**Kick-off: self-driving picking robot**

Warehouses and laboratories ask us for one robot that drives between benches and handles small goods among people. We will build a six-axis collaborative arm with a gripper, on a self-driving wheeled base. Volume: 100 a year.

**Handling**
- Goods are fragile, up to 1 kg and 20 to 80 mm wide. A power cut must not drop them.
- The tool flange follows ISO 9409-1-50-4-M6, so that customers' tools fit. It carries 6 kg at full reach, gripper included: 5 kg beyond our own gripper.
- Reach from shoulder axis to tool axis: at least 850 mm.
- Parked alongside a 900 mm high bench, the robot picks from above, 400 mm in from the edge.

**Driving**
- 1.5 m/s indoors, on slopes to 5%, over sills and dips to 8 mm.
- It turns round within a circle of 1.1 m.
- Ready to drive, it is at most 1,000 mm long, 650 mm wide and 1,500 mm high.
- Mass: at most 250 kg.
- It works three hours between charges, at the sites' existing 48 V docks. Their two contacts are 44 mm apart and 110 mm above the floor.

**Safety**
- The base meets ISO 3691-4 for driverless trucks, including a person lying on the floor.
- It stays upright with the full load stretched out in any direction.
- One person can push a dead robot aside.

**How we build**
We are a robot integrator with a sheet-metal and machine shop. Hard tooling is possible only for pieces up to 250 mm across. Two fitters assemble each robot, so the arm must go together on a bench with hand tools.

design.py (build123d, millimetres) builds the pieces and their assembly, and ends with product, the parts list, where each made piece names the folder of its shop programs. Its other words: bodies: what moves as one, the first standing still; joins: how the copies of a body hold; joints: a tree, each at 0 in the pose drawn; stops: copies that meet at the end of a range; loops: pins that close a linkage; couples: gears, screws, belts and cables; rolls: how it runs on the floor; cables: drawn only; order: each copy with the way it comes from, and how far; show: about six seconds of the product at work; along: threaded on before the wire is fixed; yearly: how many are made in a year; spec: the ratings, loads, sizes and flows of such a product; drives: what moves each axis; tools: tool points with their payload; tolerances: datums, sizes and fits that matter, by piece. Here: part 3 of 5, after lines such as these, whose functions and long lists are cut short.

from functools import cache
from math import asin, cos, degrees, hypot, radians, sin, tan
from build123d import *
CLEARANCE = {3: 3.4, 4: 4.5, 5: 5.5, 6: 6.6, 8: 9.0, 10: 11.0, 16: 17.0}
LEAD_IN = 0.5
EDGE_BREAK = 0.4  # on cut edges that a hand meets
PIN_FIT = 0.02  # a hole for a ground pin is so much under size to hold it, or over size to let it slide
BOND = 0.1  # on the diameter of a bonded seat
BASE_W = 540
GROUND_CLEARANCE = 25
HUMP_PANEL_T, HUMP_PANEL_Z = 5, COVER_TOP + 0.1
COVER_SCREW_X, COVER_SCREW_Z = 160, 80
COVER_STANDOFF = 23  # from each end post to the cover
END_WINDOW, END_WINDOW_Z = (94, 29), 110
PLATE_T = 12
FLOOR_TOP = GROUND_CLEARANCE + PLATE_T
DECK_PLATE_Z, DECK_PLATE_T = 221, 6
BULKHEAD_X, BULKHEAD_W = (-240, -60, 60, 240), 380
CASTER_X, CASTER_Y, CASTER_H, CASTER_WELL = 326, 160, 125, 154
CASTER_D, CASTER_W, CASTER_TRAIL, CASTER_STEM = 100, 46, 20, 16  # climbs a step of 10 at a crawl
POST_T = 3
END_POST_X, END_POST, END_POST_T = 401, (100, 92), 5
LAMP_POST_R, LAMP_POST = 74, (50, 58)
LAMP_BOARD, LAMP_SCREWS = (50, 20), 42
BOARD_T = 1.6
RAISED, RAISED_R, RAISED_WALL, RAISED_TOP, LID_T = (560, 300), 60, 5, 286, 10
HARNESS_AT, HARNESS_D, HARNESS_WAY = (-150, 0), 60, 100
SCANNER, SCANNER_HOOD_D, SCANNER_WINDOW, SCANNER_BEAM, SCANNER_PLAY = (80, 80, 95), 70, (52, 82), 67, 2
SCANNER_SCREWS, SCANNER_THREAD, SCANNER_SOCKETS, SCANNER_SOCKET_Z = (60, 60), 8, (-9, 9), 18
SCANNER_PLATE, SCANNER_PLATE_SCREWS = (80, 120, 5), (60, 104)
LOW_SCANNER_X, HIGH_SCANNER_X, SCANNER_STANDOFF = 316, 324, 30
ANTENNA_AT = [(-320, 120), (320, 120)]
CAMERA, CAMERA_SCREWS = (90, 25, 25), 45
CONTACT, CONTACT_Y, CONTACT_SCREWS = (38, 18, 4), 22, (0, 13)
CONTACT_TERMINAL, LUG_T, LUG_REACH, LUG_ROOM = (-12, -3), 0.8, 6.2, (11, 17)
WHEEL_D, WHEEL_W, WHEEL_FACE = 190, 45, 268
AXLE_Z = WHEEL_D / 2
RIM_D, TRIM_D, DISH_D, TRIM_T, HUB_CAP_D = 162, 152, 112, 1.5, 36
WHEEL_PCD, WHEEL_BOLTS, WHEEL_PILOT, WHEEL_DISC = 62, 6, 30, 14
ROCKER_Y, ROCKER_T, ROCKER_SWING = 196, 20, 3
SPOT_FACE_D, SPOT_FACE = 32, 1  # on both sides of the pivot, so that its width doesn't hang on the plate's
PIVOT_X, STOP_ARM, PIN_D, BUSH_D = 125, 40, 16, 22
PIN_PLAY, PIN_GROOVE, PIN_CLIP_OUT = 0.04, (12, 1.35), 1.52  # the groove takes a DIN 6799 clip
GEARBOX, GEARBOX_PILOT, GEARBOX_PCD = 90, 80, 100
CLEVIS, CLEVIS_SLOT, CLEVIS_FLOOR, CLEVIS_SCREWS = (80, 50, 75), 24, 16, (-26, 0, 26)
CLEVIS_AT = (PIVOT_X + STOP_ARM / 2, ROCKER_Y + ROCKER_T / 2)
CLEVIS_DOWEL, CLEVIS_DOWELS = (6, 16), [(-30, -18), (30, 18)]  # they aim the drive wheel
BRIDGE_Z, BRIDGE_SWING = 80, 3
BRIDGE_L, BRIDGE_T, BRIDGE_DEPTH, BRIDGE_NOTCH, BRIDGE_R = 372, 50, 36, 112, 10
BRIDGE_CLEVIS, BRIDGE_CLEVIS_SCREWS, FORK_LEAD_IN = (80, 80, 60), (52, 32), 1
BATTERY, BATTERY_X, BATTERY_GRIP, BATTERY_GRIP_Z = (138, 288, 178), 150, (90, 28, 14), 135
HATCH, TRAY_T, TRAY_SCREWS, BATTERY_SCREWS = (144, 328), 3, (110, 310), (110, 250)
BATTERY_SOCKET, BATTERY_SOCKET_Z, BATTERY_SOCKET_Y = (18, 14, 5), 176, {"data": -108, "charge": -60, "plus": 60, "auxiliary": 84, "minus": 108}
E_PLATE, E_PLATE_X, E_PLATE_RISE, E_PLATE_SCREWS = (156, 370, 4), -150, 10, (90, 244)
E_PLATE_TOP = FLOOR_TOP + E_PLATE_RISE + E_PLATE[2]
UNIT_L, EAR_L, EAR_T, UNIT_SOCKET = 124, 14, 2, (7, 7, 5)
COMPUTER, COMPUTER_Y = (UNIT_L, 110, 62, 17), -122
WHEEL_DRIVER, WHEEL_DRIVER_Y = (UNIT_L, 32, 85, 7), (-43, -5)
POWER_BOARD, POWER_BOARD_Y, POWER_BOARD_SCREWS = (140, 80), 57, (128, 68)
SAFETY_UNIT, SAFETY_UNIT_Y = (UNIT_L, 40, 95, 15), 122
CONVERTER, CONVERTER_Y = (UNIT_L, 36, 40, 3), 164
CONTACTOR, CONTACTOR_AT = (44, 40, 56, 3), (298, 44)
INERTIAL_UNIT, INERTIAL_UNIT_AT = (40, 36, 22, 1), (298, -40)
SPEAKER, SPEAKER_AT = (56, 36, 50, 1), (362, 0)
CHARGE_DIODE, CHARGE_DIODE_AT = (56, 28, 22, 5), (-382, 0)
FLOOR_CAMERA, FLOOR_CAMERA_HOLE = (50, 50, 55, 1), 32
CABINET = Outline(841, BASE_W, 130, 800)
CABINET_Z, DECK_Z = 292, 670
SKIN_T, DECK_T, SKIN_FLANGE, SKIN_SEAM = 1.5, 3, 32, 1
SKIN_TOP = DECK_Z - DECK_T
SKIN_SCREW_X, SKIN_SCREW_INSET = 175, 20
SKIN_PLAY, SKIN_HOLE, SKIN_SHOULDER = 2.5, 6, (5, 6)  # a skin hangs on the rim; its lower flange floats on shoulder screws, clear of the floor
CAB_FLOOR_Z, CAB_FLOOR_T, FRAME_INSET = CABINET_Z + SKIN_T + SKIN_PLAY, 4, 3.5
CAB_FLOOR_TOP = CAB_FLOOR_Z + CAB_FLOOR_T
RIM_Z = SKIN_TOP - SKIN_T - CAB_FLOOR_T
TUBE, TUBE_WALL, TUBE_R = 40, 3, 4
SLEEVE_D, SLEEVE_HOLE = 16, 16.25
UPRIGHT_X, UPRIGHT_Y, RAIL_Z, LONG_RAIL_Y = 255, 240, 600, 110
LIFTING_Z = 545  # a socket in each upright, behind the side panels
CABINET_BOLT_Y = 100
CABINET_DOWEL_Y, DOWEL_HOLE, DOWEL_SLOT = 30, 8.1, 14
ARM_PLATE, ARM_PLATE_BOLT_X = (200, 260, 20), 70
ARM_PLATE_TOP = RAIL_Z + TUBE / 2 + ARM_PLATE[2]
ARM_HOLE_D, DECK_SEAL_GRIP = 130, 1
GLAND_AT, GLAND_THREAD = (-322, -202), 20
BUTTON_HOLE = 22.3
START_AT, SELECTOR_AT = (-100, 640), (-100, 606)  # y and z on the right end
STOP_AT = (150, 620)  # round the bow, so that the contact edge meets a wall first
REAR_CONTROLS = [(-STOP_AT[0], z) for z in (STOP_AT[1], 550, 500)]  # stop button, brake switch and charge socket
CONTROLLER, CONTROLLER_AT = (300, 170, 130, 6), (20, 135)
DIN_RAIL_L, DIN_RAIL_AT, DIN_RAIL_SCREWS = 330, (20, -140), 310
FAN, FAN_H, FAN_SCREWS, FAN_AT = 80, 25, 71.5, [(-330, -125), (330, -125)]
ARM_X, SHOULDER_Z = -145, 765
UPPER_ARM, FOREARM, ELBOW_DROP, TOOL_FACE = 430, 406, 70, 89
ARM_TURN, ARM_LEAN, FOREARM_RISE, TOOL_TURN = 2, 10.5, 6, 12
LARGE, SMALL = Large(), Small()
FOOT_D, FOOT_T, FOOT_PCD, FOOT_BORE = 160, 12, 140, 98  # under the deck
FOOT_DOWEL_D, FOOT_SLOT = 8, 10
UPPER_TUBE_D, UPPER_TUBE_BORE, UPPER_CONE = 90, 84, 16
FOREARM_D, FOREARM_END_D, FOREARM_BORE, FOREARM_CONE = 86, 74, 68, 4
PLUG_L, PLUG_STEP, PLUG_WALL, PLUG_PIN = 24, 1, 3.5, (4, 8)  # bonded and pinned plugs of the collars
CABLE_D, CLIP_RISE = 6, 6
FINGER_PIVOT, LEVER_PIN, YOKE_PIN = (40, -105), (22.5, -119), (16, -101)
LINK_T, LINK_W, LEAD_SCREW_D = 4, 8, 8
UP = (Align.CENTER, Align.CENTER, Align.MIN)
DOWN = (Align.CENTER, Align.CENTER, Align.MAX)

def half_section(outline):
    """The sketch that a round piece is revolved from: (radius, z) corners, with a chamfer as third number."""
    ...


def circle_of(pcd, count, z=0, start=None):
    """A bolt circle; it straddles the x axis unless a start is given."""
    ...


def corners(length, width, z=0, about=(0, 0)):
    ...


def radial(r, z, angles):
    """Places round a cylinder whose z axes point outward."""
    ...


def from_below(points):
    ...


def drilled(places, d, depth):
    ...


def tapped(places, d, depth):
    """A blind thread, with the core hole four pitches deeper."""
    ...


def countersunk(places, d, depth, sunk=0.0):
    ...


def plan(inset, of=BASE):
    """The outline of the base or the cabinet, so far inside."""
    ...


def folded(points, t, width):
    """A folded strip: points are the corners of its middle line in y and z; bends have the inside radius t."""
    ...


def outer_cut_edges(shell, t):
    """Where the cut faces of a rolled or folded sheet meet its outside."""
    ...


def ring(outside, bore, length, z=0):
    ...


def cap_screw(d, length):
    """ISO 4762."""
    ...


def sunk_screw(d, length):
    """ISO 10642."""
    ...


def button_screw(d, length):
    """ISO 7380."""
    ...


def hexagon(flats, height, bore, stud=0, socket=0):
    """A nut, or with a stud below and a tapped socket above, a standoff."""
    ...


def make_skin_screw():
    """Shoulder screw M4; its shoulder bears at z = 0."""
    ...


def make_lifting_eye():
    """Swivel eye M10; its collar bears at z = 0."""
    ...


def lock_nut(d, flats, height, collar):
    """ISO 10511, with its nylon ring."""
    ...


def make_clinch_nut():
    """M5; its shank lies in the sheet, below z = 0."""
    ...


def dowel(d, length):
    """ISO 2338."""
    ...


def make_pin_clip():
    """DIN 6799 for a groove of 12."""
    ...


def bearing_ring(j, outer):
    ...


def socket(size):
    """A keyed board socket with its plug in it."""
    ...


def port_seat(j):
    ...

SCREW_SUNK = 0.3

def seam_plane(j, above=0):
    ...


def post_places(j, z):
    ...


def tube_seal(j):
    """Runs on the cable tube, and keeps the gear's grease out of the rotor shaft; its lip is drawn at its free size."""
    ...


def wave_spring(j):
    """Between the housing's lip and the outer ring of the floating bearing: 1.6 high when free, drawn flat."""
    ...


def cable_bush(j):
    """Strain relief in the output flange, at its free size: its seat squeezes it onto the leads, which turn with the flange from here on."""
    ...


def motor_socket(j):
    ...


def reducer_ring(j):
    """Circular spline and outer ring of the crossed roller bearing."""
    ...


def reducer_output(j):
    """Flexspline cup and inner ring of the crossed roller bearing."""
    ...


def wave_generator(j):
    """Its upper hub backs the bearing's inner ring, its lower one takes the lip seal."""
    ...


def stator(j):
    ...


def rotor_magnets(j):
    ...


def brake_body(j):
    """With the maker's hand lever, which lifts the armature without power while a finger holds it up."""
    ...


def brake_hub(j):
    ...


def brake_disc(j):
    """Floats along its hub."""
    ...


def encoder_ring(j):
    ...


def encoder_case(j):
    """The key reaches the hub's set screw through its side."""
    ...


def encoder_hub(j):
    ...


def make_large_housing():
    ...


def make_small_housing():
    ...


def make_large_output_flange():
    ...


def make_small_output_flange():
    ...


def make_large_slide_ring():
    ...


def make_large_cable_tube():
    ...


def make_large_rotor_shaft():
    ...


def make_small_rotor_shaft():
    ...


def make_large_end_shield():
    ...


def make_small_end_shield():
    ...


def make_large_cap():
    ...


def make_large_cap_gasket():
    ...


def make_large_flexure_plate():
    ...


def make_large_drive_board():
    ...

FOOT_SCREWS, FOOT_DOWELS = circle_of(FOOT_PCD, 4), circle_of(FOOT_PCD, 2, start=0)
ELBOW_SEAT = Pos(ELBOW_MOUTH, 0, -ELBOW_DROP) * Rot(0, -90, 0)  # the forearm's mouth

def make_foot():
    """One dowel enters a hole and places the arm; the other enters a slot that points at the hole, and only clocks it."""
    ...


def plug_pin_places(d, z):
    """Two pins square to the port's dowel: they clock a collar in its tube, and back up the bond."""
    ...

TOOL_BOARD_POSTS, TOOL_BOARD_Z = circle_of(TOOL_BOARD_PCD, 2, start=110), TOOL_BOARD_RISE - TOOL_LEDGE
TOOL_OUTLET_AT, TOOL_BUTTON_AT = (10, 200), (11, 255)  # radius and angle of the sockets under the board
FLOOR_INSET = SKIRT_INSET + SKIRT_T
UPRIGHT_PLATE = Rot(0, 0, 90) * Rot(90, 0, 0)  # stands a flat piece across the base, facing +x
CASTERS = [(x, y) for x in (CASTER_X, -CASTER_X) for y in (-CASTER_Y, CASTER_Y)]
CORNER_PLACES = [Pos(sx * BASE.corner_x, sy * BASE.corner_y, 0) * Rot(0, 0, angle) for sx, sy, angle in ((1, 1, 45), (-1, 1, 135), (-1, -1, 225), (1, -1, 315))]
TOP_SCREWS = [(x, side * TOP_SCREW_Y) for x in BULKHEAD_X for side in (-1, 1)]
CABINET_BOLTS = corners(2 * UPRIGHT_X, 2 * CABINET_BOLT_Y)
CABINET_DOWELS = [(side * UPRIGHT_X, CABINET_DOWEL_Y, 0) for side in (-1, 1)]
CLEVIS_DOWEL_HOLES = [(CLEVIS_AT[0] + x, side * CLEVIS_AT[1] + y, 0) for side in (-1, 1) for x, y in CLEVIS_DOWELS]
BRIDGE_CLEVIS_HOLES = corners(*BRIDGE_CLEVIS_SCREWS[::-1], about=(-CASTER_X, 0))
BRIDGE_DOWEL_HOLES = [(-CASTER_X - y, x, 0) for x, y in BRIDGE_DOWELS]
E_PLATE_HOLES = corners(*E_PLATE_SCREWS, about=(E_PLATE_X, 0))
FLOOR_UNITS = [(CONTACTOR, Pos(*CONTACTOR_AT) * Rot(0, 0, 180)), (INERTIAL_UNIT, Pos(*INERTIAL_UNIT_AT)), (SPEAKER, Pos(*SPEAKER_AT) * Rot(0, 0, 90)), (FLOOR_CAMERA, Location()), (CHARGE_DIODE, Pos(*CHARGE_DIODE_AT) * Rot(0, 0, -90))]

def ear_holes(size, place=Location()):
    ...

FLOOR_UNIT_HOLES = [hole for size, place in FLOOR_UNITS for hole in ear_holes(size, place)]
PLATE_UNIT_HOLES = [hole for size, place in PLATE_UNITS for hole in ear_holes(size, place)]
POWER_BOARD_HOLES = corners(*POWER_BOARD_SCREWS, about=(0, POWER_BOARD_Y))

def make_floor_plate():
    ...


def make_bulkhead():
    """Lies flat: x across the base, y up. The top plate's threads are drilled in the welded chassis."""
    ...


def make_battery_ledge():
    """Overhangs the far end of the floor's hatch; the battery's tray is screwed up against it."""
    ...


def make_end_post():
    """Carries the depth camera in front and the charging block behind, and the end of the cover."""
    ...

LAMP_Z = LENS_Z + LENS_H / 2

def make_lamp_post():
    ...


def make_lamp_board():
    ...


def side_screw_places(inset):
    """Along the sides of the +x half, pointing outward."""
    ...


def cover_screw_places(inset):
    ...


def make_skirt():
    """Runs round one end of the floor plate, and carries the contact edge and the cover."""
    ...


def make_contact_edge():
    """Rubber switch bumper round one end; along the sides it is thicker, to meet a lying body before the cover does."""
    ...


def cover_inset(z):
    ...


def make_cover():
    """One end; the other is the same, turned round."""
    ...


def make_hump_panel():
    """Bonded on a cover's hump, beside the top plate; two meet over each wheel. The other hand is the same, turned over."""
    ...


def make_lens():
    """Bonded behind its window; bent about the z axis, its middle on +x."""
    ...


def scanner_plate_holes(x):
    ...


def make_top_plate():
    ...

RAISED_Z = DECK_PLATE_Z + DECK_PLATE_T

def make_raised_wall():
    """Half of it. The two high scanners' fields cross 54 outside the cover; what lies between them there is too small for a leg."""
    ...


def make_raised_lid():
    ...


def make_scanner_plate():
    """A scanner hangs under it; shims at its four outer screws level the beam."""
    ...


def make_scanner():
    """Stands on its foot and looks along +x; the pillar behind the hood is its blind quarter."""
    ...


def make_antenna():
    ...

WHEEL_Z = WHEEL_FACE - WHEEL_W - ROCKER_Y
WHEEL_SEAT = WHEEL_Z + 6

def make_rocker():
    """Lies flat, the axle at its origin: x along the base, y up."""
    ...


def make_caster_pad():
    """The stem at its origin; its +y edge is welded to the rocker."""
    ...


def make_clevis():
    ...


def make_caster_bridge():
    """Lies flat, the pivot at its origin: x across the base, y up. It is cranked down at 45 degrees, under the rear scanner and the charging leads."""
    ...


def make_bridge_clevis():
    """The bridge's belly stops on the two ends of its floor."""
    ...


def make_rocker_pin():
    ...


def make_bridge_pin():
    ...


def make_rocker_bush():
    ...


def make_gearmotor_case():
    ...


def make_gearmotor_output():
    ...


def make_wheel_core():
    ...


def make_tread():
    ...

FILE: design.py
def make_wheel_trim():
    """Half of the ring, with slanted ends."""
    slant, gap = 30, 3
    with BuildPart() as part:
        with BuildSketch() as halves:
            Circle(TRIM_D / 2)
            Circle(DISH_D / 2, mode=Mode.SUBTRACT)
            with PolarLocations((TRIM_D + DISH_D) / 4, 2):
                Rectangle(36, gap, rotation=-slant, mode=Mode.SUBTRACT)
        extrude(halves.faces().sort_by(Axis.Y)[-1], TRIM_T)
    return part.part


def make_hub_cap():
    r = (WHEEL_PILOT - BOND) / 2
    with BuildPart() as part:
        revolve(half_section([(0, -7), (r, -7, LEAD_IN), (r, 0), (HUB_CAP_D / 2, 0), (HUB_CAP_D / 2, 14, 2), (0, 14)]), Axis.Z)
    return part.part


def make_caster_stem():
    """z = 0 is the face that bears on the chassis."""
    with BuildPart() as part:
        revolve(half_section([(0, -14), (15, -14), (15, -8), (30, -8), (30, -2), (24, 0), (CASTER_STEM / 2, 0), (CASTER_STEM / 2, 36, 1), (0, 36)]), Axis.Z)
    return part.part


CASTER_AXLE = (-CASTER_TRAIL, CASTER_D / 2 - CASTER_H)


def make_caster_fork():
    x, z = CASTER_AXLE
    with BuildPart() as part:
        revolve(half_section([(0, -20), (26, -20), (31, -15), (31, -8.2), (15.2, -8.2), (15.2, -14.2), (0, -14.2)]), Axis.Z)
        with BuildSketch(Plane.XZ):
            with Locations(CASTER_AXLE):
                Circle(14)
            Polygon((-24, -20), (24, -20), (x + 12, z - 6), (x - 13, z + 4), align=None)
            with Locations(CASTER_AXLE):
                Circle(6.05, mode=Mode.SUBTRACT)
        extrude(amount=5, both=True)
    return part.part


def make_caster_wheels():
    r, half = CASTER_D / 2, CASTER_W / 2
    with BuildPart() as part:
        revolve(half_section([(0, half), (r, half, 2), (r, 5.5, 2), (6, 5.5), (6, -5.5), (r, -5.5, 2), (r, -half, 2), (0, -half)]), Axis.Z)
    return part.part


# ================================================================ base: electrics
def unit_sockets(size):
    """A row along the near edge of a unit's top."""
    length, width, height, count = size
    return [((k + 0.5 - count / 2) * (length - 4) / count, (UNIT_SOCKET[1] + 1 - width) / 2, height) for k in range(count)]


def cased_unit(size, fins=0):
    """A bought unit in its case, with an ear for an M4 screw at each end."""
    length, width, height, _ = size
    with BuildPart() as part:
        with BuildSketch():
            RectangleRounded(length + 2 * EAR_L, min(width - 6, 40), 3)
        extrude(amount=EAR_T)
        with BuildSketch():
            RectangleRounded(length, width, 2)
        extrude(amount=height)
        if fins:
            with Locations((0, 0, height)), GridLocations(length / (fins + 1), 0, fins, 1):
                Box(length / (fins + 1) / 2, width - 16, 8, align=DOWN, mode=Mode.SUBTRACT)
        with Locations(*unit_sockets(size)):
            Box(*UNIT_SOCKET, align=UP)
        drilled(from_below(ear_holes(size)), CLEARANCE[4], EAR_T)
    return part.part


def battery_socket(name):
    return Pos(BATTERY[0] / 2, BATTERY_SOCKET_Y[name], BATTERY_SOCKET_Z - FLOOR_TOP) * UPRIGHT_PLATE


def make_battery():
    """Its keyed sockets are sunk in its front, behind the bulkhead's windows, and a grip in each end."""
    with BuildPart() as part:
        with BuildSketch():
            RectangleRounded(*BATTERY[:2], 6)
        extrude(amount=BATTERY[2])
        with Locations(*(battery_socket(name) for name in BATTERY_SOCKET_Y)):
            Box(*BATTERY_SOCKET, align=DOWN, mode=Mode.SUBTRACT)
        with Locations(*radial(BATTERY[1] / 2, BATTERY_GRIP_Z, (90, 270))):
            Box(*BATTERY_GRIP, align=DOWN, rotation=(0, 0, 90), mode=Mode.SUBTRACT)
        drilled(from_below(corners(*BATTERY_SCREWS)), 6, 12)
    return part.part


def make_battery_tray():
    """Closes the floor's hatch; the screws' heads lie within the floor's thickness."""
    with BuildPart() as part:
        with BuildSketch():
            RectangleRounded(HATCH[0] - 2, HATCH[1] - 2, 6)
        extrude(amount=TRAY_T)
        drilled(corners(*TRAY_SCREWS, TRAY_T) + corners(*BATTERY_SCREWS, TRAY_T), CLEARANCE[6], TRAY_T)
    return part.part


def make_electrical_plate():
    t = E_PLATE[2]
    with BuildPart() as part:
        with BuildSketch():
            RectangleRounded(*E_PLATE[:2], 6)
        extrude(amount=t)
        countersunk(corners(*E_PLATE_SCREWS, t), 4, t)
        drilled(from_below(PLATE_UNIT_HOLES), 4, t)
        drilled(from_below(POWER_BOARD_HOLES), 3, t)
    return part.part


def make_power_board():
    with BuildPart() as part:
        with BuildSketch():
            RectangleRounded(*POWER_BOARD, 3)
        extrude(amount=BOARD_T)
        drilled(corners(*POWER_BOARD_SCREWS, BOARD_T), 3.2, BOARD_T)
    return part.part


def make_depth_camera():
    """Looks along +z."""
    length, height, depth = CAMERA
    with BuildPart() as part:
        with BuildSketch():
            RectangleRounded(length, height, 10)
        extrude(amount=depth)
        drilled([(x, 0, depth) for x in (-30, -12, 20, 34)], 9, 1)
        drilled(from_below([(side * CAMERA_SCREWS / 2, 0, 0) for side in (-1, 1)]), 3, 7)
    return part.part


def make_charging_block():
    length, height, depth = CAMERA
    with BuildPart() as part:
        with BuildSketch():
            RectangleRounded(length, height, 5)
            with Locations(*((side * (CONTACT_Y + CONTACT_TERMINAL[0]), 0) for side in (-1, 1))):
                RectangleRounded(*LUG_ROOM, 4.5, mode=Mode.SUBTRACT)
        extrude(amount=depth)
        tapped(from_below([(side * CAMERA_SCREWS / 2, 0, 0) for side in (-1, 1)]), 3, 8.5)
        tapped([(side * (CONTACT_Y + x), 0, depth) for side in (-1, 1) for x in CONTACT_SCREWS], 4, 9.5)
    return part.part


CONTACT_HOLES = [*((x, 0, CONTACT[2]) for x in CONTACT_SCREWS), (*CONTACT_TERMINAL, CONTACT[2])]


def make_charging_contact():
    """Two screws hold it on the block; the third clamps the lead's lug to its back, with no plastic between."""
    with BuildPart() as part:
        with BuildSketch():
            RectangleRounded(*CONTACT[:2], 3)
        extrude(amount=CONTACT[2])
        countersunk(CONTACT_HOLES, 4, CONTACT[2])
    return part.part


def make_cable_lug():
    with BuildPart() as part:
        with BuildSketch():
            Circle(4)
            with Locations((0, -LUG_REACH / 2)):
                Rectangle(4, LUG_REACH)
            Circle(2.15, mode=Mode.SUBTRACT)
        extrude(amount=LUG_T)
        with Locations((0, -LUG_REACH)):
            Cylinder(2, 10, align=UP)
    return part.part

# ================================================================ cabinet
def skin_screws(sides=True, ends=True):
    """Where the deck and the skins' lower flanges are screwed to the frame."""
    reach = CABINET.corner_r - SKIN_SCREW_INSET
    along = corners(2 * SKIN_SCREW_X, BASE_W - 2 * SKIN_SCREW_INSET)
    round_ends = corners(2 * (CABINET.corner_x + reach * cos(radians(45))), 2 * (CABINET.corner_y + reach * sin(radians(45))))
    return along * sides + round_ends * ends


def fan_screws(at):
    return corners(FAN_SCREWS, FAN_SCREWS, about=at)


DIN_RAIL_HOLES = [(DIN_RAIL_AT[0] + side * DIN_RAIL_SCREWS / 2, DIN_RAIL_AT[1], 0) for side in (-1, 1)]
CONTROLLER_HOLES = ear_holes(CONTROLLER, Pos(*CONTROLLER_AT))


def make_cabinet_floor():
    with BuildPart() as part:
        with BuildSketch():
            add(plan(FRAME_INSET, CABINET))
            with Locations(HARNESS_AT):
                Circle(HARNESS_D / 2, mode=Mode.SUBTRACT)
            with Locations((-HIGH_SCANNER_X, 0), (HIGH_SCANNER_X, 0)):
                RectangleRounded(*(size + 2 * SCANNER_PLAY for size in SCANNER[:2]), 8, mode=Mode.SUBTRACT)
            for at in FAN_AT:  # grilles
                with Locations(at), GridLocations(0, 10, 1, 6):
                    SlotOverall(56, 6, mode=Mode.SUBTRACT)
        extrude(amount=CAB_FLOOR_T)
        drilled(from_below(CABINET_BOLTS), CLEARANCE[10], CAB_FLOOR_T)
        drilled(from_below(scanner_plate_holes(HIGH_SCANNER_X)), 5, CAB_FLOOR_T)
        drilled(from_below(skin_screws() + DIN_RAIL_HOLES + CONTROLLER_HOLES + [hole for at in FAN_AT for hole in fan_screws(at)]), 4, CAB_FLOOR_T)
    return part.part


def grommet(hole, t):
    r, wall = hole / 2, min(4, hole / 8)
    bore, lip = r - wall, r + wall / 2
    with BuildPart() as part:
        revolve(half_section([(bore, -wall / 2), (lip, -wall / 2), (lip, 0), (r, 0), (r, t), (lip, t), (lip, t + wall / 2), (bore, t + wall / 2)]), Axis.Z)
    return part.part


def make_deck_seal():
    """Grommet in the deck's arm hole. Its thin lip, drawn at its free size, is stretched onto the foot, sheds spills outward and follows a foot that is 2 off centre."""
    hole, lip = ARM_HOLE_D / 2, (LARGE.seam_d - DECK_SEAL_GRIP) / 2
    outline = [
        (hole - 2, -1.5), (hole + 2.5, -1.5), (hole + 2.5, 0), (hole, 0), (hole, DECK_T), (hole + 2.5, DECK_T), (hole + 2.5, DECK_T + 0.6),
        (lip + 1.2, DECK_T + 2.5), (lip, DECK_T + 2.5), (lip, DECK_T + 1.3), (hole - 2, DECK_T + 0.4),
    ]
    with BuildPart() as part:
        revolve(half_section(outline), Axis.Z)
    return part.part


def make_mounting_pad():
    """The front one is turned round, so that one dowel enters a hole and the other a slot."""
    t = CAB_FLOOR_Z - RAISED_TOP
    with BuildPart() as part:
        with BuildSketch():
            RectangleRounded(TUBE, 2 * CABINET_BOLT_Y + TUBE, 8)
            with Locations((0, -CABINET_DOWEL_Y)):
                SlotOverall(DOWEL_SLOT, DOWEL_HOLE, mode=Mode.SUBTRACT)
        extrude(amount=t)
        drilled([(0, side * CABINET_BOLT_Y, t) for side in (-1, 1)], CLEARANCE[10], t)
        drilled([(0, CABINET_DOWEL_Y, t)], DOWEL_HOLE, t)
    return part.part


def square_tube(length, holes=()):
    """Along x, with holes for sleeves from top to bottom."""
    with BuildPart() as part:
        with BuildSketch(Plane.YZ):
            RectangleRounded(TUBE, TUBE, TUBE_R)
            RectangleRounded(TUBE - 2 * TUBE_WALL, TUBE - 2 * TUBE_WALL, TUBE_R - TUBE_WALL, mode=Mode.SUBTRACT)
        extrude(amount=length / 2, both=True)
        if holes:
            drilled([(x, 0, TUBE / 2) for x in holes], SLEEVE_HOLE, TUBE)
    return part.part


UPRIGHT_L, CROSS_RAIL_L, LONG_RAIL_L = RIM_Z - CAB_FLOOR_TOP, 2 * UPRIGHT_Y - TUBE, 2 * UPRIGHT_X - TUBE


def make_upright():
    return square_tube(UPRIGHT_L, [CAB_FLOOR_TOP + UPRIGHT_L / 2 - LIFTING_Z])


def make_lifting_socket():
    """Welded through an upright and tapped M10. Its eye is stowed in the inner end, and goes into the outer one to lift the robot."""
    return ring(SLEEVE_D, 10, TUBE)


def make_cross_rail():
    return square_tube(CROSS_RAIL_L, (-CABINET_BOLT_Y, CABINET_BOLT_Y))


def make_top_rail():
    return square_tube(CROSS_RAIL_L)


def make_rail_sleeve():
    """Keeps a bolt from crushing its rail."""
    return ring(SLEEVE_D, CLEARANCE[10], TUBE)


def make_long_rail():
    return square_tube(LONG_RAIL_L, (ARM_X - ARM_PLATE_BOLT_X + 20, ARM_X + ARM_PLATE_BOLT_X))


ARM_PLATE_BOLTS = [(x, side * LONG_RAIL_Y, 0) for x in (20 - ARM_PLATE_BOLT_X, ARM_PLATE_BOLT_X) for side in (-1, 1)]


def make_rim():
    with BuildPart() as part:
        with BuildSketch():
            add(plan(FRAME_INSET, CABINET))
            add(plan(SKIN_FLANGE + 2, CABINET), mode=Mode.SUBTRACT)
            with Locations(*corners(2 * UPRIGHT_X, 2 * UPRIGHT_Y - 8)):
                RectangleRounded(TUBE + 12, TUBE + 4, 6)
        extrude(amount=CAB_FLOOR_T)
        drilled(from_below(skin_screws()), 4, CAB_FLOOR_T)
    return part.part


def make_arm_plate():
    t = ARM_PLATE[2]
    with BuildPart() as part:
        with BuildSketch():
            RectangleRounded(*ARM_PLATE[:2], 10)
            Circle(30, mode=Mode.SUBTRACT)
        extrude(amount=t)
        drilled(from_below(ARM_PLATE_BOLTS), CLEARANCE[10], t)
        drilled(from_below(FOOT_SCREWS), 8, t)
        drilled(from_below(FOOT_DOWELS), FOOT_DOWEL_D - PIN_FIT, t)
    return part.part


def make_deck():
    with BuildPart() as part:
        extrude(plan(0, CABINET), DECK_T)
        chamfer(part.faces().filter_by(Axis.Z).edges(), EDGE_BREAK)
        drilled([(ARM_X, 0, DECK_T)], ARM_HOLE_D, DECK_T)
        drilled([(*GLAND_AT, DECK_T)], GLAND_THREAD + 0.4, DECK_T)
        countersunk([(x, y, DECK_T) for x, y, _ in skin_screws()], 4, DECK_T)
    return part.part


def make_side_panel():
    """The near one."""
    t, face, lip = SKIN_T, -BASE_W / 2 + SKIN_T / 2, -BASE_W / 2 + SKIN_FLANGE
    with BuildPart() as part:
        folded([(lip, CABINET_Z + t / 2), (face, CABINET_Z + t / 2), (face, SKIN_TOP - t / 2), (lip, SKIN_TOP - t / 2)], t, 2 * (CABINET.corner_x - SKIN_SEAM))
        chamfer(outer_cut_edges(part.part, t), EDGE_BREAK)
        drilled([(x, y, SKIN_TOP) for x, y, _ in skin_screws(ends=False) if y < 0], SKIN_HOLE, SKIN_TOP - CABINET_Z)
    return part.part


def button_place(y, z):
    return Pos(CABINET.bow_x, 0, 0) * radial(CABINET.bow_r, z, [degrees(asin(y / CABINET.bow_r))])[0]


def end_wrap(buttons):
    with BuildPart() as part:
        with BuildSketch(Plane.XY.offset(CABINET_Z)):
            add(plan(0, CABINET))
            add(plan(SKIN_T, CABINET), mode=Mode.SUBTRACT)
            split(bisect_by=Plane.YZ.offset(CABINET.corner_x))
        extrude(amount=SKIN_TOP - CABINET_Z)
        chamfer(outer_cut_edges(part.part, SKIN_T), EDGE_BREAK)
        drilled([button_place(*at) for at in buttons], BUTTON_HOLE, 2 * SKIN_T)
    return part.part


FRONT_CONTROLS = [START_AT, SELECTOR_AT, STOP_AT]


def make_front_wrap():
    return end_wrap(FRONT_CONTROLS)


def make_rear_wrap():
    return end_wrap(REAR_CONTROLS)


def make_wrap_flange():
    with BuildPart() as part:
        with BuildSketch():
            add(plan(SKIN_T, CABINET))
            add(plan(SKIN_FLANGE, CABINET), mode=Mode.SUBTRACT)
            split(bisect_by=Plane.YZ.offset(CABINET.corner_x + 2))
        extrude(amount=SKIN_T)
        drilled(from_below(skin_screws(sides=False)[2:]), SKIN_HOLE, SKIN_T)
    return part.part


def make_gland():
    with BuildPart() as part:
        revolve(half_section([(CABLE_D / 2, -10), (GLAND_THREAD / 2, -10), (GLAND_THREAD / 2, 0), (15, 0), (15, 22), (13, 30), (8, 34), (CABLE_D / 2, 34)]), Axis.Z)
        for z, height in ((0, 6), (9, 13)):
            with BuildSketch(Plane.XY.offset(z)):
                RegularPolygon(15.2, 6, major_radius=False)
                Circle(CABLE_D, mode=Mode.SUBTRACT)
            extrude(amount=height)
    return part.part


def panel_button(head):
    """A 22 mm control; head is the half section of what stands outside the panel."""
    with BuildPart() as part:
        revolve(half_section([(0, -42), (11, -42), (11, 0), *head]), Axis.Z)
    return part.part


def make_start_button():
    return panel_button([(14.5, 0), (14.5, 10, 2), (11, 10), (11, 12, 1), (0, 12)])


def make_selector():
    with BuildPart() as part:
        add(panel_button([(14.5, 0), (14.5, 11, 2), (0, 11)]))
        with Locations((0, 0, 11)):
            Box(18, 8, 17, align=UP)
    return part.part


def make_stop_button():
    return panel_button([(14.5, 0), (14.5, 10), (10, 10), (10, 16), (20, 18), (20, 26), (12, 30), (0, 31)])


def make_brake_switch():
    with BuildPart() as part:
        add(panel_button([(14.5, 0), (14.5, 11, 2), (0, 11)]))
        with Locations((0, 0, 11)):  # keyway
            Box(9, 2, 8, align=DOWN, mode=Mode.SUBTRACT)
    return part.part


def make_charge_socket():
    """With its cap on."""
    return panel_button([(14.5, 0), (14.5, 3), (11, 3), (11, 6), (13.5, 6), (13.5, 16, 1), (0, 16)])


DIN_W, DIN_H = 35, 7.5  # EN 60715 top-hat rail


def make_din_rail():
    with BuildPart() as part:
        with BuildSketch(Plane.YZ):
            Polygon((0, 0), (13.5, 0), (13.5, DIN_H - 1), (DIN_W / 2, DIN_H - 1), (DIN_W / 2, DIN_H), (12.5, DIN_H), (12.5, 1), (0, 1), align=None)
            mirror(about=Plane.YZ)
        extrude(amount=DIN_RAIL_L / 2, both=True)
        drilled([(side * DIN_RAIL_SCREWS / 2, 0, 1) for side in (-1, 1)], CLEARANCE[4], 1)
    return part.part


# what clips on the rail: (width along it, length, height), and its place along it
SUPPLY_24, NETWORK_SWITCH, ARM_CONTACTOR, BREAKER = (55, 120, 100), (32, 110, 90), (45, 76, 86), (36, 82, 72)
SUPPLY_24_X, NETWORK_SWITCH_X, ARM_CONTACTOR_X, BREAKER_X = 105, 50, (-55, -5), -110


def rail_unit(size):
    width, length, height = size
    with BuildPart() as part:
        with BuildSketch(Plane.YZ):
            Polygon((0, 3), (length / 2, 3), (length / 2, height - 16), (length / 2 - 14, height - 16), (length / 2 - 14, height), (0, height), align=None)
            Polygon((0, 3), (15.5, 3), (15.5, DIN_H - 1), (DIN_W / 2, DIN_H - 1), (DIN_W / 2, DIN_H), (0, DIN_H), align=None, mode=Mode.SUBTRACT)
            mirror(about=Plane.YZ)
        extrude(amount=width / 2, both=True)
    return part.part


def make_fan():
    with BuildPart() as part:
        with BuildSketch():
            RectangleRounded(FAN, FAN, 4)
            Circle(FAN / 2 - 2, mode=Mode.SUBTRACT)
            Circle(17)
            with PolarLocations(27, 4, 45):
                Rectangle(24, 4)
        extrude(amount=FAN_H)
        drilled(from_below(fan_screws((0, 0))), CLEARANCE[4], FAN_H)
    return part.part


# ================================================================ where everything stands
SIZES = [LARGE] * 3 + [SMALL] * 3
# HOUSING[k] carries a joint's housing; OUTPUT[k] is the same place, turned with its output flange.
OUTPUT, HOUSING = [Pos(ARM_X, 0, SHOULDER_Z)], []
HOUSING.append(OUTPUT[0] * Rot(0, 0, 90 + ARM_TURN))
OUTPUT.append(HOUSING[0] * port_seat(LARGE) * Pos(0, 0, LARGE.out))
HOUSING.append(OUTPUT[1] * Rot(0, 0, 180 - ARM_LEAN))
HOUSING.append(HOUSING[1] * Pos(UPPER_ARM, 0, 0) * Rot(0, 0, 180))
OUTPUT.append(HOUSING[2] * Rot(0, 0, ARM_LEAN - FOREARM_RISE - 90))
ELBOW = OUTPUT[2] * Pos(0, 0, -LARGE.out)
HOUSING.append(ELBOW * Pos(FOREARM, 0, -ELBOW_DROP) * Rot(0, 180, 0))
for turn in (180 - FOREARM_RISE, -90):
    OUTPUT.append(HOUSING[-1] * Rot(0, 0, turn))
    HOUSING.append(OUTPUT[-1] * Pos(0, 0, -SMALL.out) * port_seat(SMALL).inverse())
OUTPUT.append(HOUSING[5] * Rot(0, 0, 180 + TOOL_TURN))
SEAT = [place * Pos(0, 0, -j.out) for place, j in zip(OUTPUT, SIZES)]
LINK_SEAT = [place * port_seat(j) for place, j in zip(HOUSING[1:4], SIZES[1:4])]  # both ends of the upper arm, and the forearm's end
FOREARM_SEAT = ELBOW * ELBOW_SEAT
TOOL = OUTPUT[5] * Pos(0, 0, -TOOL_FACE)
JAWS = [TOOL, TOOL * Rot(0, 0, 180)]
TOOL_BOARD = SEAT[5] * Pos(0, 0, TOOL_BOARD_Z)
TOOL_INLET = TOOL_BOARD * Pos(0, 0, BOARD_T)
TOOL_OUTLET, TOOL_BUTTON_SOCKET = (TOOL_BOARD * Rot(0, 0, angle) * Pos(r, 0, 0) * Rot(180, 0, 0) for r, angle in (TOOL_OUTLET_AT, TOOL_BUTTON_AT))
PLUG_PINS = [
    seat * place for seat, j, d, cone in zip(LINK_SEAT, SIZES[1:4], (UPPER_TUBE_D, UPPER_TUBE_D, FOREARM_END_D), (UPPER_CONE, UPPER_CONE, FOREARM_CONE))
    for place in plug_pin_places(d - 0.2, j.flange_ring + cone + PLUG_L / 2)
]
H_LARGE, H_SMALL, O_LARGE, O_SMALL = HOUSING[:3], HOUSING[3:], OUTPUT[:3], OUTPUT[3:]
MODULES = list(zip(HOUSING, SIZES))

ENDS = [Location(), Rot(0, 0, 180)]
AXLES = [Pos(0, side * ROCKER_Y, AXLE_Z) * Rot(-90 * side, 0, 0) for side in (-1, 1)]
CLEVISES = [Pos(CLEVIS_AT[0], side * CLEVIS_AT[1], FLOOR_TOP) for side in (-1, 1)]
ROCKER_PINS = [axle * Pos(x, 0, (ROCKER_T - CLEVIS[1]) / 2) * Rot(180, 0, 0) for axle in AXLES for x in (PIVOT_X, PIVOT_X + STOP_ARM)]
BRIDGE_PIVOT = Pos(-CASTER_X, 0, BRIDGE_Z) * UPRIGHT_PLATE  # z points forward
BRIDGE_BUSHES = [BRIDGE_PIVOT * Rot(turn, 0, 0) * Pos(0, 0, BRIDGE_T / 2 - SPOT_FACE) for turn in (0, 180)]
BRIDGE_PIN = BRIDGE_PIVOT * Pos(0, 0, BRIDGE_CLEVIS[1] / 2)
CASTER_PLACES = [Pos(x, y, CASTER_H) for x, y in CASTERS]
LAMP_POSTS = [corner * Pos(LAMP_POST_R - POST_T, 0, FLOOR_TOP) * UPRIGHT_PLATE for corner in CORNER_PLACES]
LAMPS = [post * Pos(0, LAMP_Z - FLOOR_TOP, POST_T) for post in LAMP_POSTS]
END_POSTS = [end * Pos(END_POST_X, 0, FLOOR_TOP) * UPRIGHT_PLATE for end in ENDS]
CAMERA_PLACE, CHARGER_PLACE = (post * Pos(0, END_WINDOW_Z - FLOOR_TOP, END_POST_T) for post in END_POSTS)
CONTACTS = [CHARGER_PLACE * Rot(0, 0, turn) * Pos(CONTACT_Y, 0, CAMERA[2]) for turn in (0, 180)]
LUGS = [contact * from_below([CONTACT_TERMINAL])[0] for contact in CONTACTS]
BATTERY_PLACE = Pos(BATTERY_X, 0, FLOOR_TOP)
END_POST_SCREWS = from_below([(side * CAMERA_SCREWS / 2, 0, -END_POST_T) for side in (-1, 1)])
CLINCH_NUTS = [end * place * Rot(180, 0, 0) for end in ENDS for place in side_screw_places(FLOOR_INSET)]
E_PLATE_PLACE = Pos(E_PLATE_X, 0, E_PLATE_TOP)
POWER_BOARD_RISE = 8
POWER_BOARD_PLACE = E_PLATE_PLACE * Pos(0, POWER_BOARD_Y, POWER_BOARD_RISE)
# the undersides of the scanner plates, front and rear: under the top plate, and on standoffs in the cabinet
LOW_PLATES = [end * Pos(LOW_SCANNER_X, 0, DECK_PLATE_Z - SCANNER_PLATE[2]) for end in ENDS]
HIGH_PLATES = [end * Pos(HIGH_SCANNER_X, 0, CAB_FLOOR_TOP + SCANNER_STANDOFF) for end in ENDS]
SCANNERS = [plate * Rot(180, 0, 0) for plate in LOW_PLATES + HIGH_PLATES]
LIFTING_POINTS = [Pos(x, y, LIFTING_Z) * Rot(90 if y > 0 else -90, 0, 0) for x, y, _ in corners(2 * UPRIGHT_X, 2 * UPRIGHT_Y)]  # z points inward
CAB_FLOOR = Pos(0, 0, CAB_FLOOR_TOP)
DIN_RAIL = CAB_FLOOR * Pos(*DIN_RAIL_AT)
ARM_FOOT = Pos(ARM_X, 0, ARM_PLATE_TOP)
BUTTONS = [end * button_place(*at) * Pos(0, 0, 0.1) for end, controls in zip(ENDS, (FRONT_CONTROLS, REAR_CONTROLS)) for at in controls]
START, SELECTOR, FRONT_STOP, REAR_STOP, BRAKE_SWITCH, CHARGE_SOCKET = BUTTONS
CLIPS = [
    HOUSING[1] * Pos(15, 0, LARGE.cap_top),
    HOUSING[2] * Pos(15, 0, LARGE.cap_top),
    HOUSING[3] * Rot(0, 0, -85) * Pos(SMALL.cap_d / 2, 0, SMALL.seam_z) * Rot(0, 90 - SMALL.cap_draft, 0) * Pos(-21, 0, 0) * Rot(0, 0, 90),
    HOUSING[5] * Pos(0, -8, SMALL.cap_top),
]


def each(places, points):
    return [place * (point if isinstance(point, Location) else Pos(*point)) for place in places for point in points]


def sunk_in(places):
    return [place * Pos(0, 0, -SCREW_SUNK) for place in places]


def head_place(j):
    return Pos(-j.ring_d / 2 + 2, 0, j.board_z)


def link_place():
    angle = Vector(1, 0, 0).get_signed_angle(Vector(LEVER_PIN[0] - YOKE_PIN[0], LEVER_PIN[1] - YOKE_PIN[1], 0), Vector(0, 0, 1))
    return Pos(YOKE_PIN[0], LINK_T / 2, YOKE_PIN[1]) * Rot(90, 0, 0) * Rot(0, 0, angle)


def cross_pin(at, length):
    return Pos(at[0], length / 2, at[1]) * Rot(90, 0, 0)


def placed(places, piece):
    return [place * piece for place in places]


if __name__ == "__main__":
    assembly = Compound(children=[
        Pos(0, 0, GROUND_CLEARANCE) * make_floor_plate(),  # Floor plate-1
        *placed([Pos(x - PLATE_T / 2, 0, FLOOR_TOP) * UPRIGHT_PLATE for x in BULKHEAD_X], make_bulkhead()),  # Bulkhead
        *placed(each([BATTERY_PLACE], ENDS), make_battery_ledge()),  # Battery ledge
        *placed(END_POSTS, make_end_post()),  # End post
        *placed(LAMP_POSTS, make_lamp_post()),  # Lamp post
        *placed(ENDS, make_skirt()),  # Skirt
        *placed(CLINCH_NUTS, make_clinch_nut()),  # Clinch nut
        *placed(each([Pos(0, 0, FLOOR_TOP - CLEVIS_DOWEL[1] / 2)], CLEVIS_DOWEL_HOLES + BRIDGE_DOWEL_HOLES), dowel(*CLEVIS_DOWEL)),  # Clevis dowel
        *placed(CLEVISES, make_clevis()),  # Clevis
        *placed(each(CLEVISES, [(x, 0, CLEVIS_FLOOR) for x in CLEVIS_SCREWS]), cap_screw(8, 25)),  # Clevis screw
        *placed([Pos(0, y, AXLE_Z) * Rot(90, 0, 0) for y in (-ROCKER_Y, ROCKER_Y + ROCKER_T)], make_rocker()),  # Rocker
        *placed([CASTER_PLACES[0] * Rot(0, 0, 180), CASTER_PLACES[1]], make_caster_pad()),  # Caster pad
        *placed(each(AXLES, [(PIVOT_X, 0, ROCKER_T - SPOT_FACE), *from_below([(PIVOT_X, 0, SPOT_FACE)])]) + BRIDGE_BUSHES, make_rocker_bush()),  # Rocker bush
        *placed(ROCKER_PINS, make_rocker_pin()),  # Rocker pin
        *placed([pin * Pos(0, 0, -CLEVIS[1] - PIN_CLIP_OUT) * Rot(0, 0, -90 if k > 1 else 90) for k, pin in enumerate(ROCKER_PINS)], make_pin_clip()),  # Pin clip
        Pos(-CASTER_X, 0, FLOOR_TOP) * Rot(0, 0, 90) * make_bridge_clevis(),  # Bridge clevis-1
        *placed(each([Pos(0, 0, GROUND_CLEARANCE)], sunk_in(from_below(BRIDGE_CLEVIS_HOLES))), sunk_screw(8, 25)),  # Bridge screw
        BRIDGE_PIVOT * Pos(0, 0, -BRIDGE_T / 2) * make_caster_bridge(),  # Caster bridge-1
        BRIDGE_PIN * make_bridge_pin(),  # Bridge pin-1
        BRIDGE_PIN * Pos(0, 0, -BRIDGE_CLEVIS[1] - PIN_CLIP_OUT) * Rot(0, 0, -90) * make_pin_clip(),  # Pin clip-5
        *placed(AXLES, make_gearmotor_case()),  # Gearmotor case
        *placed(AXLES, make_gearmotor_output()),  # Gearmotor output
        *placed(each(AXLES, from_below(circle_of(GEARBOX_PCD, 4, -10))), cap_screw(6, 25)),  # Gearmotor screw
        *placed(AXLES, make_wheel_core()),  # Wheel core
        *placed(AXLES, make_tread()),  # Tread
        *placed(each(AXLES, [Pos(0, 0, WHEEL_Z + WHEEL_W - TRIM_T) * Rot(0, 0, turn) for turn in (80, 260)]), make_wheel_trim()),  # Wheel trim
        *placed(each(AXLES, circle_of(WHEEL_PCD, WHEEL_BOLTS, WHEEL_SEAT + WHEEL_DISC)), cap_screw(6, 25)),  # Wheel bolt
        *placed(each(AXLES, [(0, 0, WHEEL_SEAT + WHEEL_DISC)]), make_hub_cap()),  # Hub cap
        *placed(CASTER_PLACES, make_caster_stem()),  # Caster stem
        *placed(CASTER_PLACES, make_caster_fork()),  # Caster fork
        *placed(each(CASTER_PLACES, [Pos(CASTER_AXLE[0], 0, CASTER_AXLE[1]) * Rot(90, 0, 0)]), make_caster_wheels()),  # Caster wheels
        *placed(each(CASTER_PLACES, [(0, 0, PLATE_T)]), lock_nut(CASTER_STEM, 24, 14.8, 4.8)),  # Caster nut
        BATTERY_PLACE * Pos(0, 0, -TRAY_T) * make_battery_tray(),  # Battery tray-1
        BATTERY_PLACE * make_battery(),  # Battery-1
        *placed(each([BATTERY_PLACE], from_below(corners(*BATTERY_SCREWS, -TRAY_T) + corners(*TRAY_SCREWS, -TRAY_T))), cap_screw(6, 12)),  # Tray screw
        *placed(each([Pos(0, 0, FLOOR_TOP)], E_PLATE_HOLES), hexagon(7, E_PLATE_RISE, 4, 8, 7)),  # Plate standoff
        E_PLATE_PLACE * Pos(0, 0, -E_PLATE[2]) * make_electrical_plate(),  # Electrical plate-1
        *placed(each([Pos(0, 0, E_PLATE_TOP)], E_PLATE_HOLES), sunk_screw(4, 8)),  # Plate screw
        E_PLATE_PLACE * Pos(0, COMPUTER_Y) * cased_unit(COMPUTER, 9),  # Navigation computer-1
        *placed([E_PLATE_PLACE * Pos(0, y) for y in WHEEL_DRIVER_Y], cased_unit(WHEEL_DRIVER, 7)),  # Wheel driver
        E_PLATE_PLACE * Pos(0, SAFETY_UNIT_Y) * cased_unit(SAFETY_UNIT),  # Safety controller-1
        E_PLATE_PLACE * Pos(0, CONVERTER_Y) * cased_unit(CONVERTER, 7),  # Base converter-1
        *placed(each([E_PLATE_PLACE * Pos(0, 0, EAR_T)], PLATE_UNIT_HOLES), cap_screw(4, 6)),  # Plate unit screw
        *placed(each([E_PLATE_PLACE], POWER_BOARD_HOLES), hexagon(5, POWER_BOARD_RISE, 3, 6, 6)),  # Power board standoff
        POWER_BOARD_PLACE * make_power_board(),  # Power board-1
        *placed(each([E_PLATE_PLACE * Pos(0, 0, POWER_BOARD_RISE + BOARD_T)], POWER_BOARD_HOLES), cap_screw(3, 6)),  # Power board screw
        Pos(0, 0, FLOOR_TOP) * FLOOR_UNITS[0][1] * cased_unit(CONTACTOR),  # Main contactor-1
        Pos(0, 0, FLOOR_TOP) * FLOOR_UNITS[1][1] * cased_unit(INERTIAL_UNIT),  # Inertial unit-1
        Pos(0, 0, FLOOR_TOP) * FLOOR_UNITS[2][1] * cased_unit(SPEAKER, 5),  # Speaker-1
        Pos(0, 0, FLOOR_TOP) * FLOOR_UNITS[3][1] * cased_unit(FLOOR_CAMERA),  # Floor camera-1
        Pos(0, 0, FLOOR_TOP) * FLOOR_UNITS[4][1] * cased_unit(CHARGE_DIODE),  # Charge diode-1
        *placed(each([Pos(0, 0, FLOOR_TOP + EAR_T)], FLOOR_UNIT_HOLES), cap_screw(4, 10)),  # Floor unit screw
        CAMERA_PLACE * make_depth_camera(),  # Depth camera-1
        CHARGER_PLACE * make_charging_block(),  # Charging block-1
        *placed(CONTACTS, make_charging_contact()),  # Charging contact
        *placed(each(CONTACTS, CONTACT_HOLES), sunk_screw(4, 12)),  # Contact screw
        *placed(LUGS, make_cable_lug()),  # Cable lug
        *placed(each(LUGS, [(0, 0, LUG_T)]), lock_nut(4, 7, 3.2, 1.8)),  # Terminal nut
        *placed(each([CAMERA_PLACE], END_POST_SCREWS), cap_screw(3, 10)),  # Camera screw
        *placed(each([CHARGER_PLACE], END_POST_SCREWS), cap_screw(3, 12)),  # Block screw
        *placed(each(LAMPS, [(side * LAMP_SCREWS / 2, 0, 0) for side in (-1, 1)]), ring(6, 3.2, 3)),  # Lamp spacer
        *placed(each(LAMPS, [(0, 0, 3)]), make_lamp_board()),  # Lamp board
        *placed(each(LAMPS, [(side * LAMP_SCREWS / 2, 0, 3 + BOARD_T) for side in (-1, 1)]), button_screw(3, 8)),  # Lamp screw
        *placed(ENDS, make_contact_edge()),  # Contact edge
        *placed(each(END_POSTS, [(0, COVER_SCREW_Z - FLOOR_TOP, END_POST_T)]), hexagon(8, COVER_STANDOFF, 5, 6, 10)),  # Cover standoff
        *placed(ENDS, make_cover()),  # Cover

        *placed(CORNER_PLACES, make_lens()),  # Lens
        *placed(each(ENDS, [(0, 0, HUMP_PANEL_Z), *from_below([(0, 0, HUMP_PANEL_Z + HUMP_PANEL_T)])]), make_hump_panel()),  # Hump panel
        *placed(each(ENDS, cover_screw_places(cover_inset(COVER_SCREW_Z - 4))), button_screw(5, 10)),  # Cover screw
        Pos(0, 0, DECK_PLATE_Z) * make_top_plate(),  # Top plate-1
        *placed(each(ENDS, [(0, 0, RAISED_Z)]), make_raised_wall()),  # Raised wall
        Pos(0, 0, RAISED_TOP - LID_T) * make_raised_lid(),  # Raised lid-1
        *placed([Pos(x, y, RAISED_Z) for x, y in TOP_SCREWS], sunk_screw(6, 20)),  # Top plate screw
        *placed(LOW_PLATES + HIGH_PLATES, make_scanner_plate()),  # Scanner plate
        *placed(each(LOW_PLATES, from_below(corners(*SCANNER_PLATE_SCREWS))) + each(HIGH_PLATES, corners(*SCANNER_PLATE_SCREWS, SCANNER_PLATE[2])), cap_screw(5, 12)),  # Scanner plate screw
        *placed(each(HIGH_PLATES, corners(*SCANNER_PLATE_SCREWS, -SCANNER_STANDOFF)), hexagon(8, SCANNER_STANDOFF, 5, 6, 10)),  # Scanner standoff
        *placed(SCANNERS, make_scanner()),  # Scanner
        *placed(each(LOW_PLATES + HIGH_PLATES, corners(*SCANNER_SCREWS, SCANNER_PLATE[2] - SCREW_SUNK)), sunk_screw(5, 12)),  # Scanner screw
        *placed([Pos(x, y, RAISED_Z) for x, y in ANTENNA_AT], make_antenna()),  # Antenna
        *placed(each([Pos(0, 0, RAISED_TOP - 8)], CABINET_DOWELS), dowel(8, 16)),  # Cabinet dowel
        Pos(0, 0, CAB_FLOOR_Z) * make_cabinet_floor(),  # Cabinet floor-1
        *placed(each(ENDS, [(-UPRIGHT_X, 0, RAISED_TOP)]), make_mounting_pad()),  # Mounting pad
        *placed([Pos(x, y, CAB_FLOOR_TOP + UPRIGHT_L / 2) * Rot(0, 0, 90) * Rot(0, 90, 0) for x, y, _ in corners(2 * UPRIGHT_X, 2 * UPRIGHT_Y)], make_upright()),  # Upright
        *placed(each(LIFTING_POINTS, [(0, 0, -TUBE / 2)]), make_lifting_socket()),  # Lifting socket
        *placed(each(LIFTING_POINTS, [(0, 0, TUBE / 2)]), make_lifting_eye()),  # Lifting eye
        *placed([Pos(side * UPRIGHT_X, 0, CAB_FLOOR_TOP + TUBE / 2) * Rot(0, 0, 90) for side in (-1, 1)], make_cross_rail()),  # Cross rail
        *placed([Pos(side * UPRIGHT_X, 0, RAIL_Z) * Rot(0, 0, 90) for side in (-1, 1)], make_top_rail()),  # Top rail
        *placed([Pos(0, side * LONG_RAIL_Y, RAIL_Z) for side in (-1, 1)], make_long_rail()),  # Long rail
        *placed(each([CAB_FLOOR], CABINET_BOLTS) + each([Pos(ARM_X, 0, RAIL_Z - TUBE / 2)], ARM_PLATE_BOLTS), make_rail_sleeve()),  # Rail sleeve
        Pos(0, 0, RIM_Z) * make_rim(),  # Rim-1
        *placed(each([Pos(0, 0, CAB_FLOOR_TOP + TUBE)], CABINET_BOLTS), cap_screw(10, 65)),  # Cabinet bolt
        Pos(*HARNESS_AT, CAB_FLOOR_Z) * grommet(HARNESS_D, CAB_FLOOR_T),  # Grommet-1
        CAB_FLOOR * Pos(*CONTROLLER_AT) * cased_unit(CONTROLLER, 15),  # Arm controller-1
        *placed(each([CAB_FLOOR * Pos(0, 0, EAR_T)], CONTROLLER_HOLES), cap_screw(4, 6)),  # Controller screw
        DIN_RAIL * make_din_rail(),  # Mounting rail-1
        *placed(each([CAB_FLOOR * Pos(0, 0, 1)], DIN_RAIL_HOLES), button_screw(4, 6)),  # Rail screw
        DIN_RAIL * Pos(SUPPLY_24_X, 0) * rail_unit(SUPPLY_24),  # Cabinet converter-1
        DIN_RAIL * Pos(NETWORK_SWITCH_X, 0) * rail_unit(NETWORK_SWITCH),  # Network switch-1
        *placed([DIN_RAIL * Pos(x, 0) for x in ARM_CONTACTOR_X], rail_unit(ARM_CONTACTOR)),  # Arm contactor
        DIN_RAIL * Pos(BREAKER_X, 0) * rail_unit(BREAKER),  # Breaker-1
        *placed(each([CAB_FLOOR], FAN_AT), make_fan()),  # Fan
        *placed(each([CAB_FLOOR * Pos(0, 0, FAN_H)], [hole for at in FAN_AT for hole in fan_screws(at)]), cap_screw(4, 30)),  # Fan screw
        ARM_FOOT * Pos(0, 0, -ARM_PLATE[2]) * make_arm_plate(),  # Arm plate-1
        *placed(each([ARM_FOOT], ARM_PLATE_BOLTS), cap_screw(10, 75)),  # Arm plate bolt
        *placed(each([ARM_FOOT * Pos(0, 0, -ARM_PLATE[2] - TUBE)], from_below(ARM_PLATE_BOLTS)), lock_nut(10, 16, 8.4, 3)),  # Arm plate nut
        *placed(each([ARM_FOOT * Pos(0, 0, -12)], FOOT_DOWELS), dowel(FOOT_DOWEL_D, 20)),  # Foot dowel
        ARM_FOOT * make_foot(),  # Foot-1
        *placed(each([ARM_FOOT * Pos(0, 0, FOOT_T)], FOOT_SCREWS), cap_screw(8, 30)),  # Foot screw
        Location() * make_front_wrap(),  # Front wrap-1
        ENDS[1] * make_rear_wrap(),  # Rear wrap-1
        *placed(each(ENDS, [(0, 0, CABINET_Z), (0, 0, SKIN_TOP - SKIN_T)]), make_wrap_flange()),  # Wrap flange
        START * make_start_button(),  # Start button-1
        SELECTOR * make_selector(),  # Selector-1
        *placed([FRONT_STOP, REAR_STOP], make_stop_button()),  # Stop button
        BRAKE_SWITCH * make_brake_switch(),  # Brake switch-1
        CHARGE_SOCKET * make_charge_socket(),  # Charge socket-1
        *placed(each(BUTTONS, [(0, 0, -SKIN_T - 5.2)]), ring(29, 22, 5)),  # Button nut
        *placed(ENDS, make_side_panel()),  # Side panel
        *placed(each([Pos(0, 0, CAB_FLOOR_Z)], from_below(skin_screws())), make_skin_screw()),  # Skin screw
        Pos(0, 0, SKIN_TOP) * make_deck(),  # Deck-1
        Pos(ARM_X, 0, SKIN_TOP) * make_deck_seal(),  # Deck seal-1
        Pos(*GLAND_AT, DECK_Z) * make_gland(),  # Gland-1
        Pos(*GLAND_AT, SKIN_TOP - 5) * hexagon(24, 5, GLAND_THREAD),  # Gland nut-1
        *placed(each([Pos(0, 0, DECK_Z)], skin_screws()), sunk_screw(4, 10)),  # Deck screw
        *placed(H_LARGE, make_large_housing()),  # Large housing
        *placed(H_LARGE, stator(LARGE)),  # Large stator
        *placed(H_LARGE, rotor_magnets(LARGE)),  # Large rotor
        *placed(H_LARGE, make_large_rotor_shaft()),  # Large rotor shaft
        *placed(each(H_LARGE, [(0, 0, z) for z in LARGE.bearing_levels]), bearing_ring(LARGE, outer=False)),  # Large bearing inner ring
        *placed(each(H_LARGE, [(0, 0, z) for z in LARGE.bearing_levels]), bearing_ring(LARGE, outer=True)),  # Large bearing outer ring
        *placed(H_LARGE, wave_spring(LARGE)),  # Large wave spring
        *placed(H_LARGE, make_large_end_shield()),  # Large end shield
        *placed(H_LARGE, brake_body(LARGE)),  # Large brake
        *placed(H_LARGE, brake_disc(LARGE)),  # Large brake disc
        *placed(H_LARGE, brake_hub(LARGE)),  # Large brake hub
        *placed(each(H_LARGE, circle_of(LARGE.brake_pcd, 3, LARGE.brake_z + LARGE.brake_h)), cap_screw(3, LARGE.brake_screw_l)),  # Large brake screw
        *placed(H_LARGE, encoder_ring(LARGE)),  # Large encoder ring
        *placed(H_LARGE, reducer_ring(LARGE)),  # Large circular spline
        *placed(O_LARGE, reducer_output(LARGE)),  # Large flexspline
        *placed(H_LARGE, wave_generator(LARGE)),  # Large wave generator
        *placed(H_LARGE, tube_seal(LARGE)),  # Large tube seal
        *placed(each(H_LARGE, from_below(circle_of(LARGE.reducer_pcd, LARGE.reducer_screws, LARGE.reducer_z))), cap_screw(LARGE.reducer_screw, LARGE.reducer_screw_l)),  # Large reducer screw
        *placed(O_LARGE, make_large_output_flange()),  # Large output flange
        *placed(each(O_LARGE, from_below(circle_of(LARGE.output_pcd, LARGE.output_screws, LARGE.flange_floor))), cap_screw(LARGE.output_screw, LARGE.output_screw_l)),  # Large flange screw
        *placed(each(O_LARGE, [(0, 0, LARGE.face - LARGE.seam_gap)]), make_large_slide_ring()),  # Large slide ring
        *placed(each(O_LARGE, [(0, 0, LARGE.tube_z)]), make_large_cable_tube()),  # Large cable tube
        *placed(H_LARGE, cable_bush(LARGE)),  # Large cable bush
        *placed(each(H_LARGE, post_places(LARGE, LARGE.shield_z + LARGE.shield_t)), hexagon(5, LARGE.lower_post, 3, 10, 7)),  # Large standoff
        *placed(each(H_LARGE, [(0, 0, LARGE.board_z)]), make_large_drive_board()),  # Large drive board
        *placed(each(H_LARGE, [motor_socket(LARGE)]), socket(LARGE.socket)),  # Large socket
        *placed(H_LARGE, encoder_case(LARGE)),  # Large absolute encoder
        *placed(H_LARGE, encoder_hub(LARGE)),  # Large encoder hub
        *placed(each(H_LARGE, [(0, 0, LARGE.flexure_z)]), make_large_flexure_plate()),  # Large flexure plate
        *placed(each(H_LARGE, [seam_plane(LARGE).location]), make_large_cap_gasket()),  # Large cap gasket
        *placed(H_LARGE, make_large_cap()),  # Large cap
        *placed(H_SMALL, make_small_housing()),  # Small housing
        *placed(H_SMALL, stator(SMALL)),  # Small stator
        *placed(H_SMALL, rotor_magnets(SMALL)),  # Small rotor
        *placed(H_SMALL, make_small_rotor_shaft()),  # Small rotor shaft
        *placed(each(H_SMALL, [(0, 0, z) for z in SMALL.bearing_levels]), bearing_ring(SMALL, outer=False)),  # Small bearing inner ring
        *placed(each(H_SMALL, [(0, 0, z) for z in SMALL.bearing_levels]), bearing_ring(SMALL, outer=True)),  # Small bearing outer ring
        *placed(H_SMALL, wave_spring(SMALL)),  # Small wave spring
        *placed(H_SMALL, make_small_end_shield()),  # Small end shield
        *placed(H_SMALL, brake_body(SMALL)),  # Small brake
        *placed(H_SMALL, brake_disc(SMALL)),  # Small brake disc
        *placed(H_SMALL, brake_hub(SMALL)),  # Small brake hub
        *placed(each(H_SMALL, circle_of(SMALL.brake_pcd, 3, SMALL.brake_z + SMALL.brake_h)), cap_screw(3, SMALL.brake_screw_l)),  # Small brake screw
        *placed(H_SMALL, encoder_ring(SMALL)),  # Small encoder ring
        *placed(H_SMALL, reducer_ring(SMALL)),  # Small circular spline
        *placed(O_SMALL, reducer_output(SMALL)),  # Small flexspline
        *placed(H_SMALL, wave_generator(SMALL)),  # Small wave generator
        *placed(H_SMALL, tube_seal(SMALL)),  # Small tube seal
        *placed(each(H_SMALL, from_below(circle_of(SMALL.reducer_pcd, SMALL.reducer_screws, SMALL.reducer_z))), cap_screw(SMALL.reducer_screw, SMALL.reducer_screw_l)),  # Small reducer screw
        *placed(O_SMALL, make_small_output_flange()),  # Small output flange
        *placed(each(O_SMALL, from_below(circle_of(SMALL.output_pcd, SMALL.output_screws, SMALL.flange_floor))), cap_screw(SMALL.output_screw, SMALL.output_screw_l)),  # Small flange screw
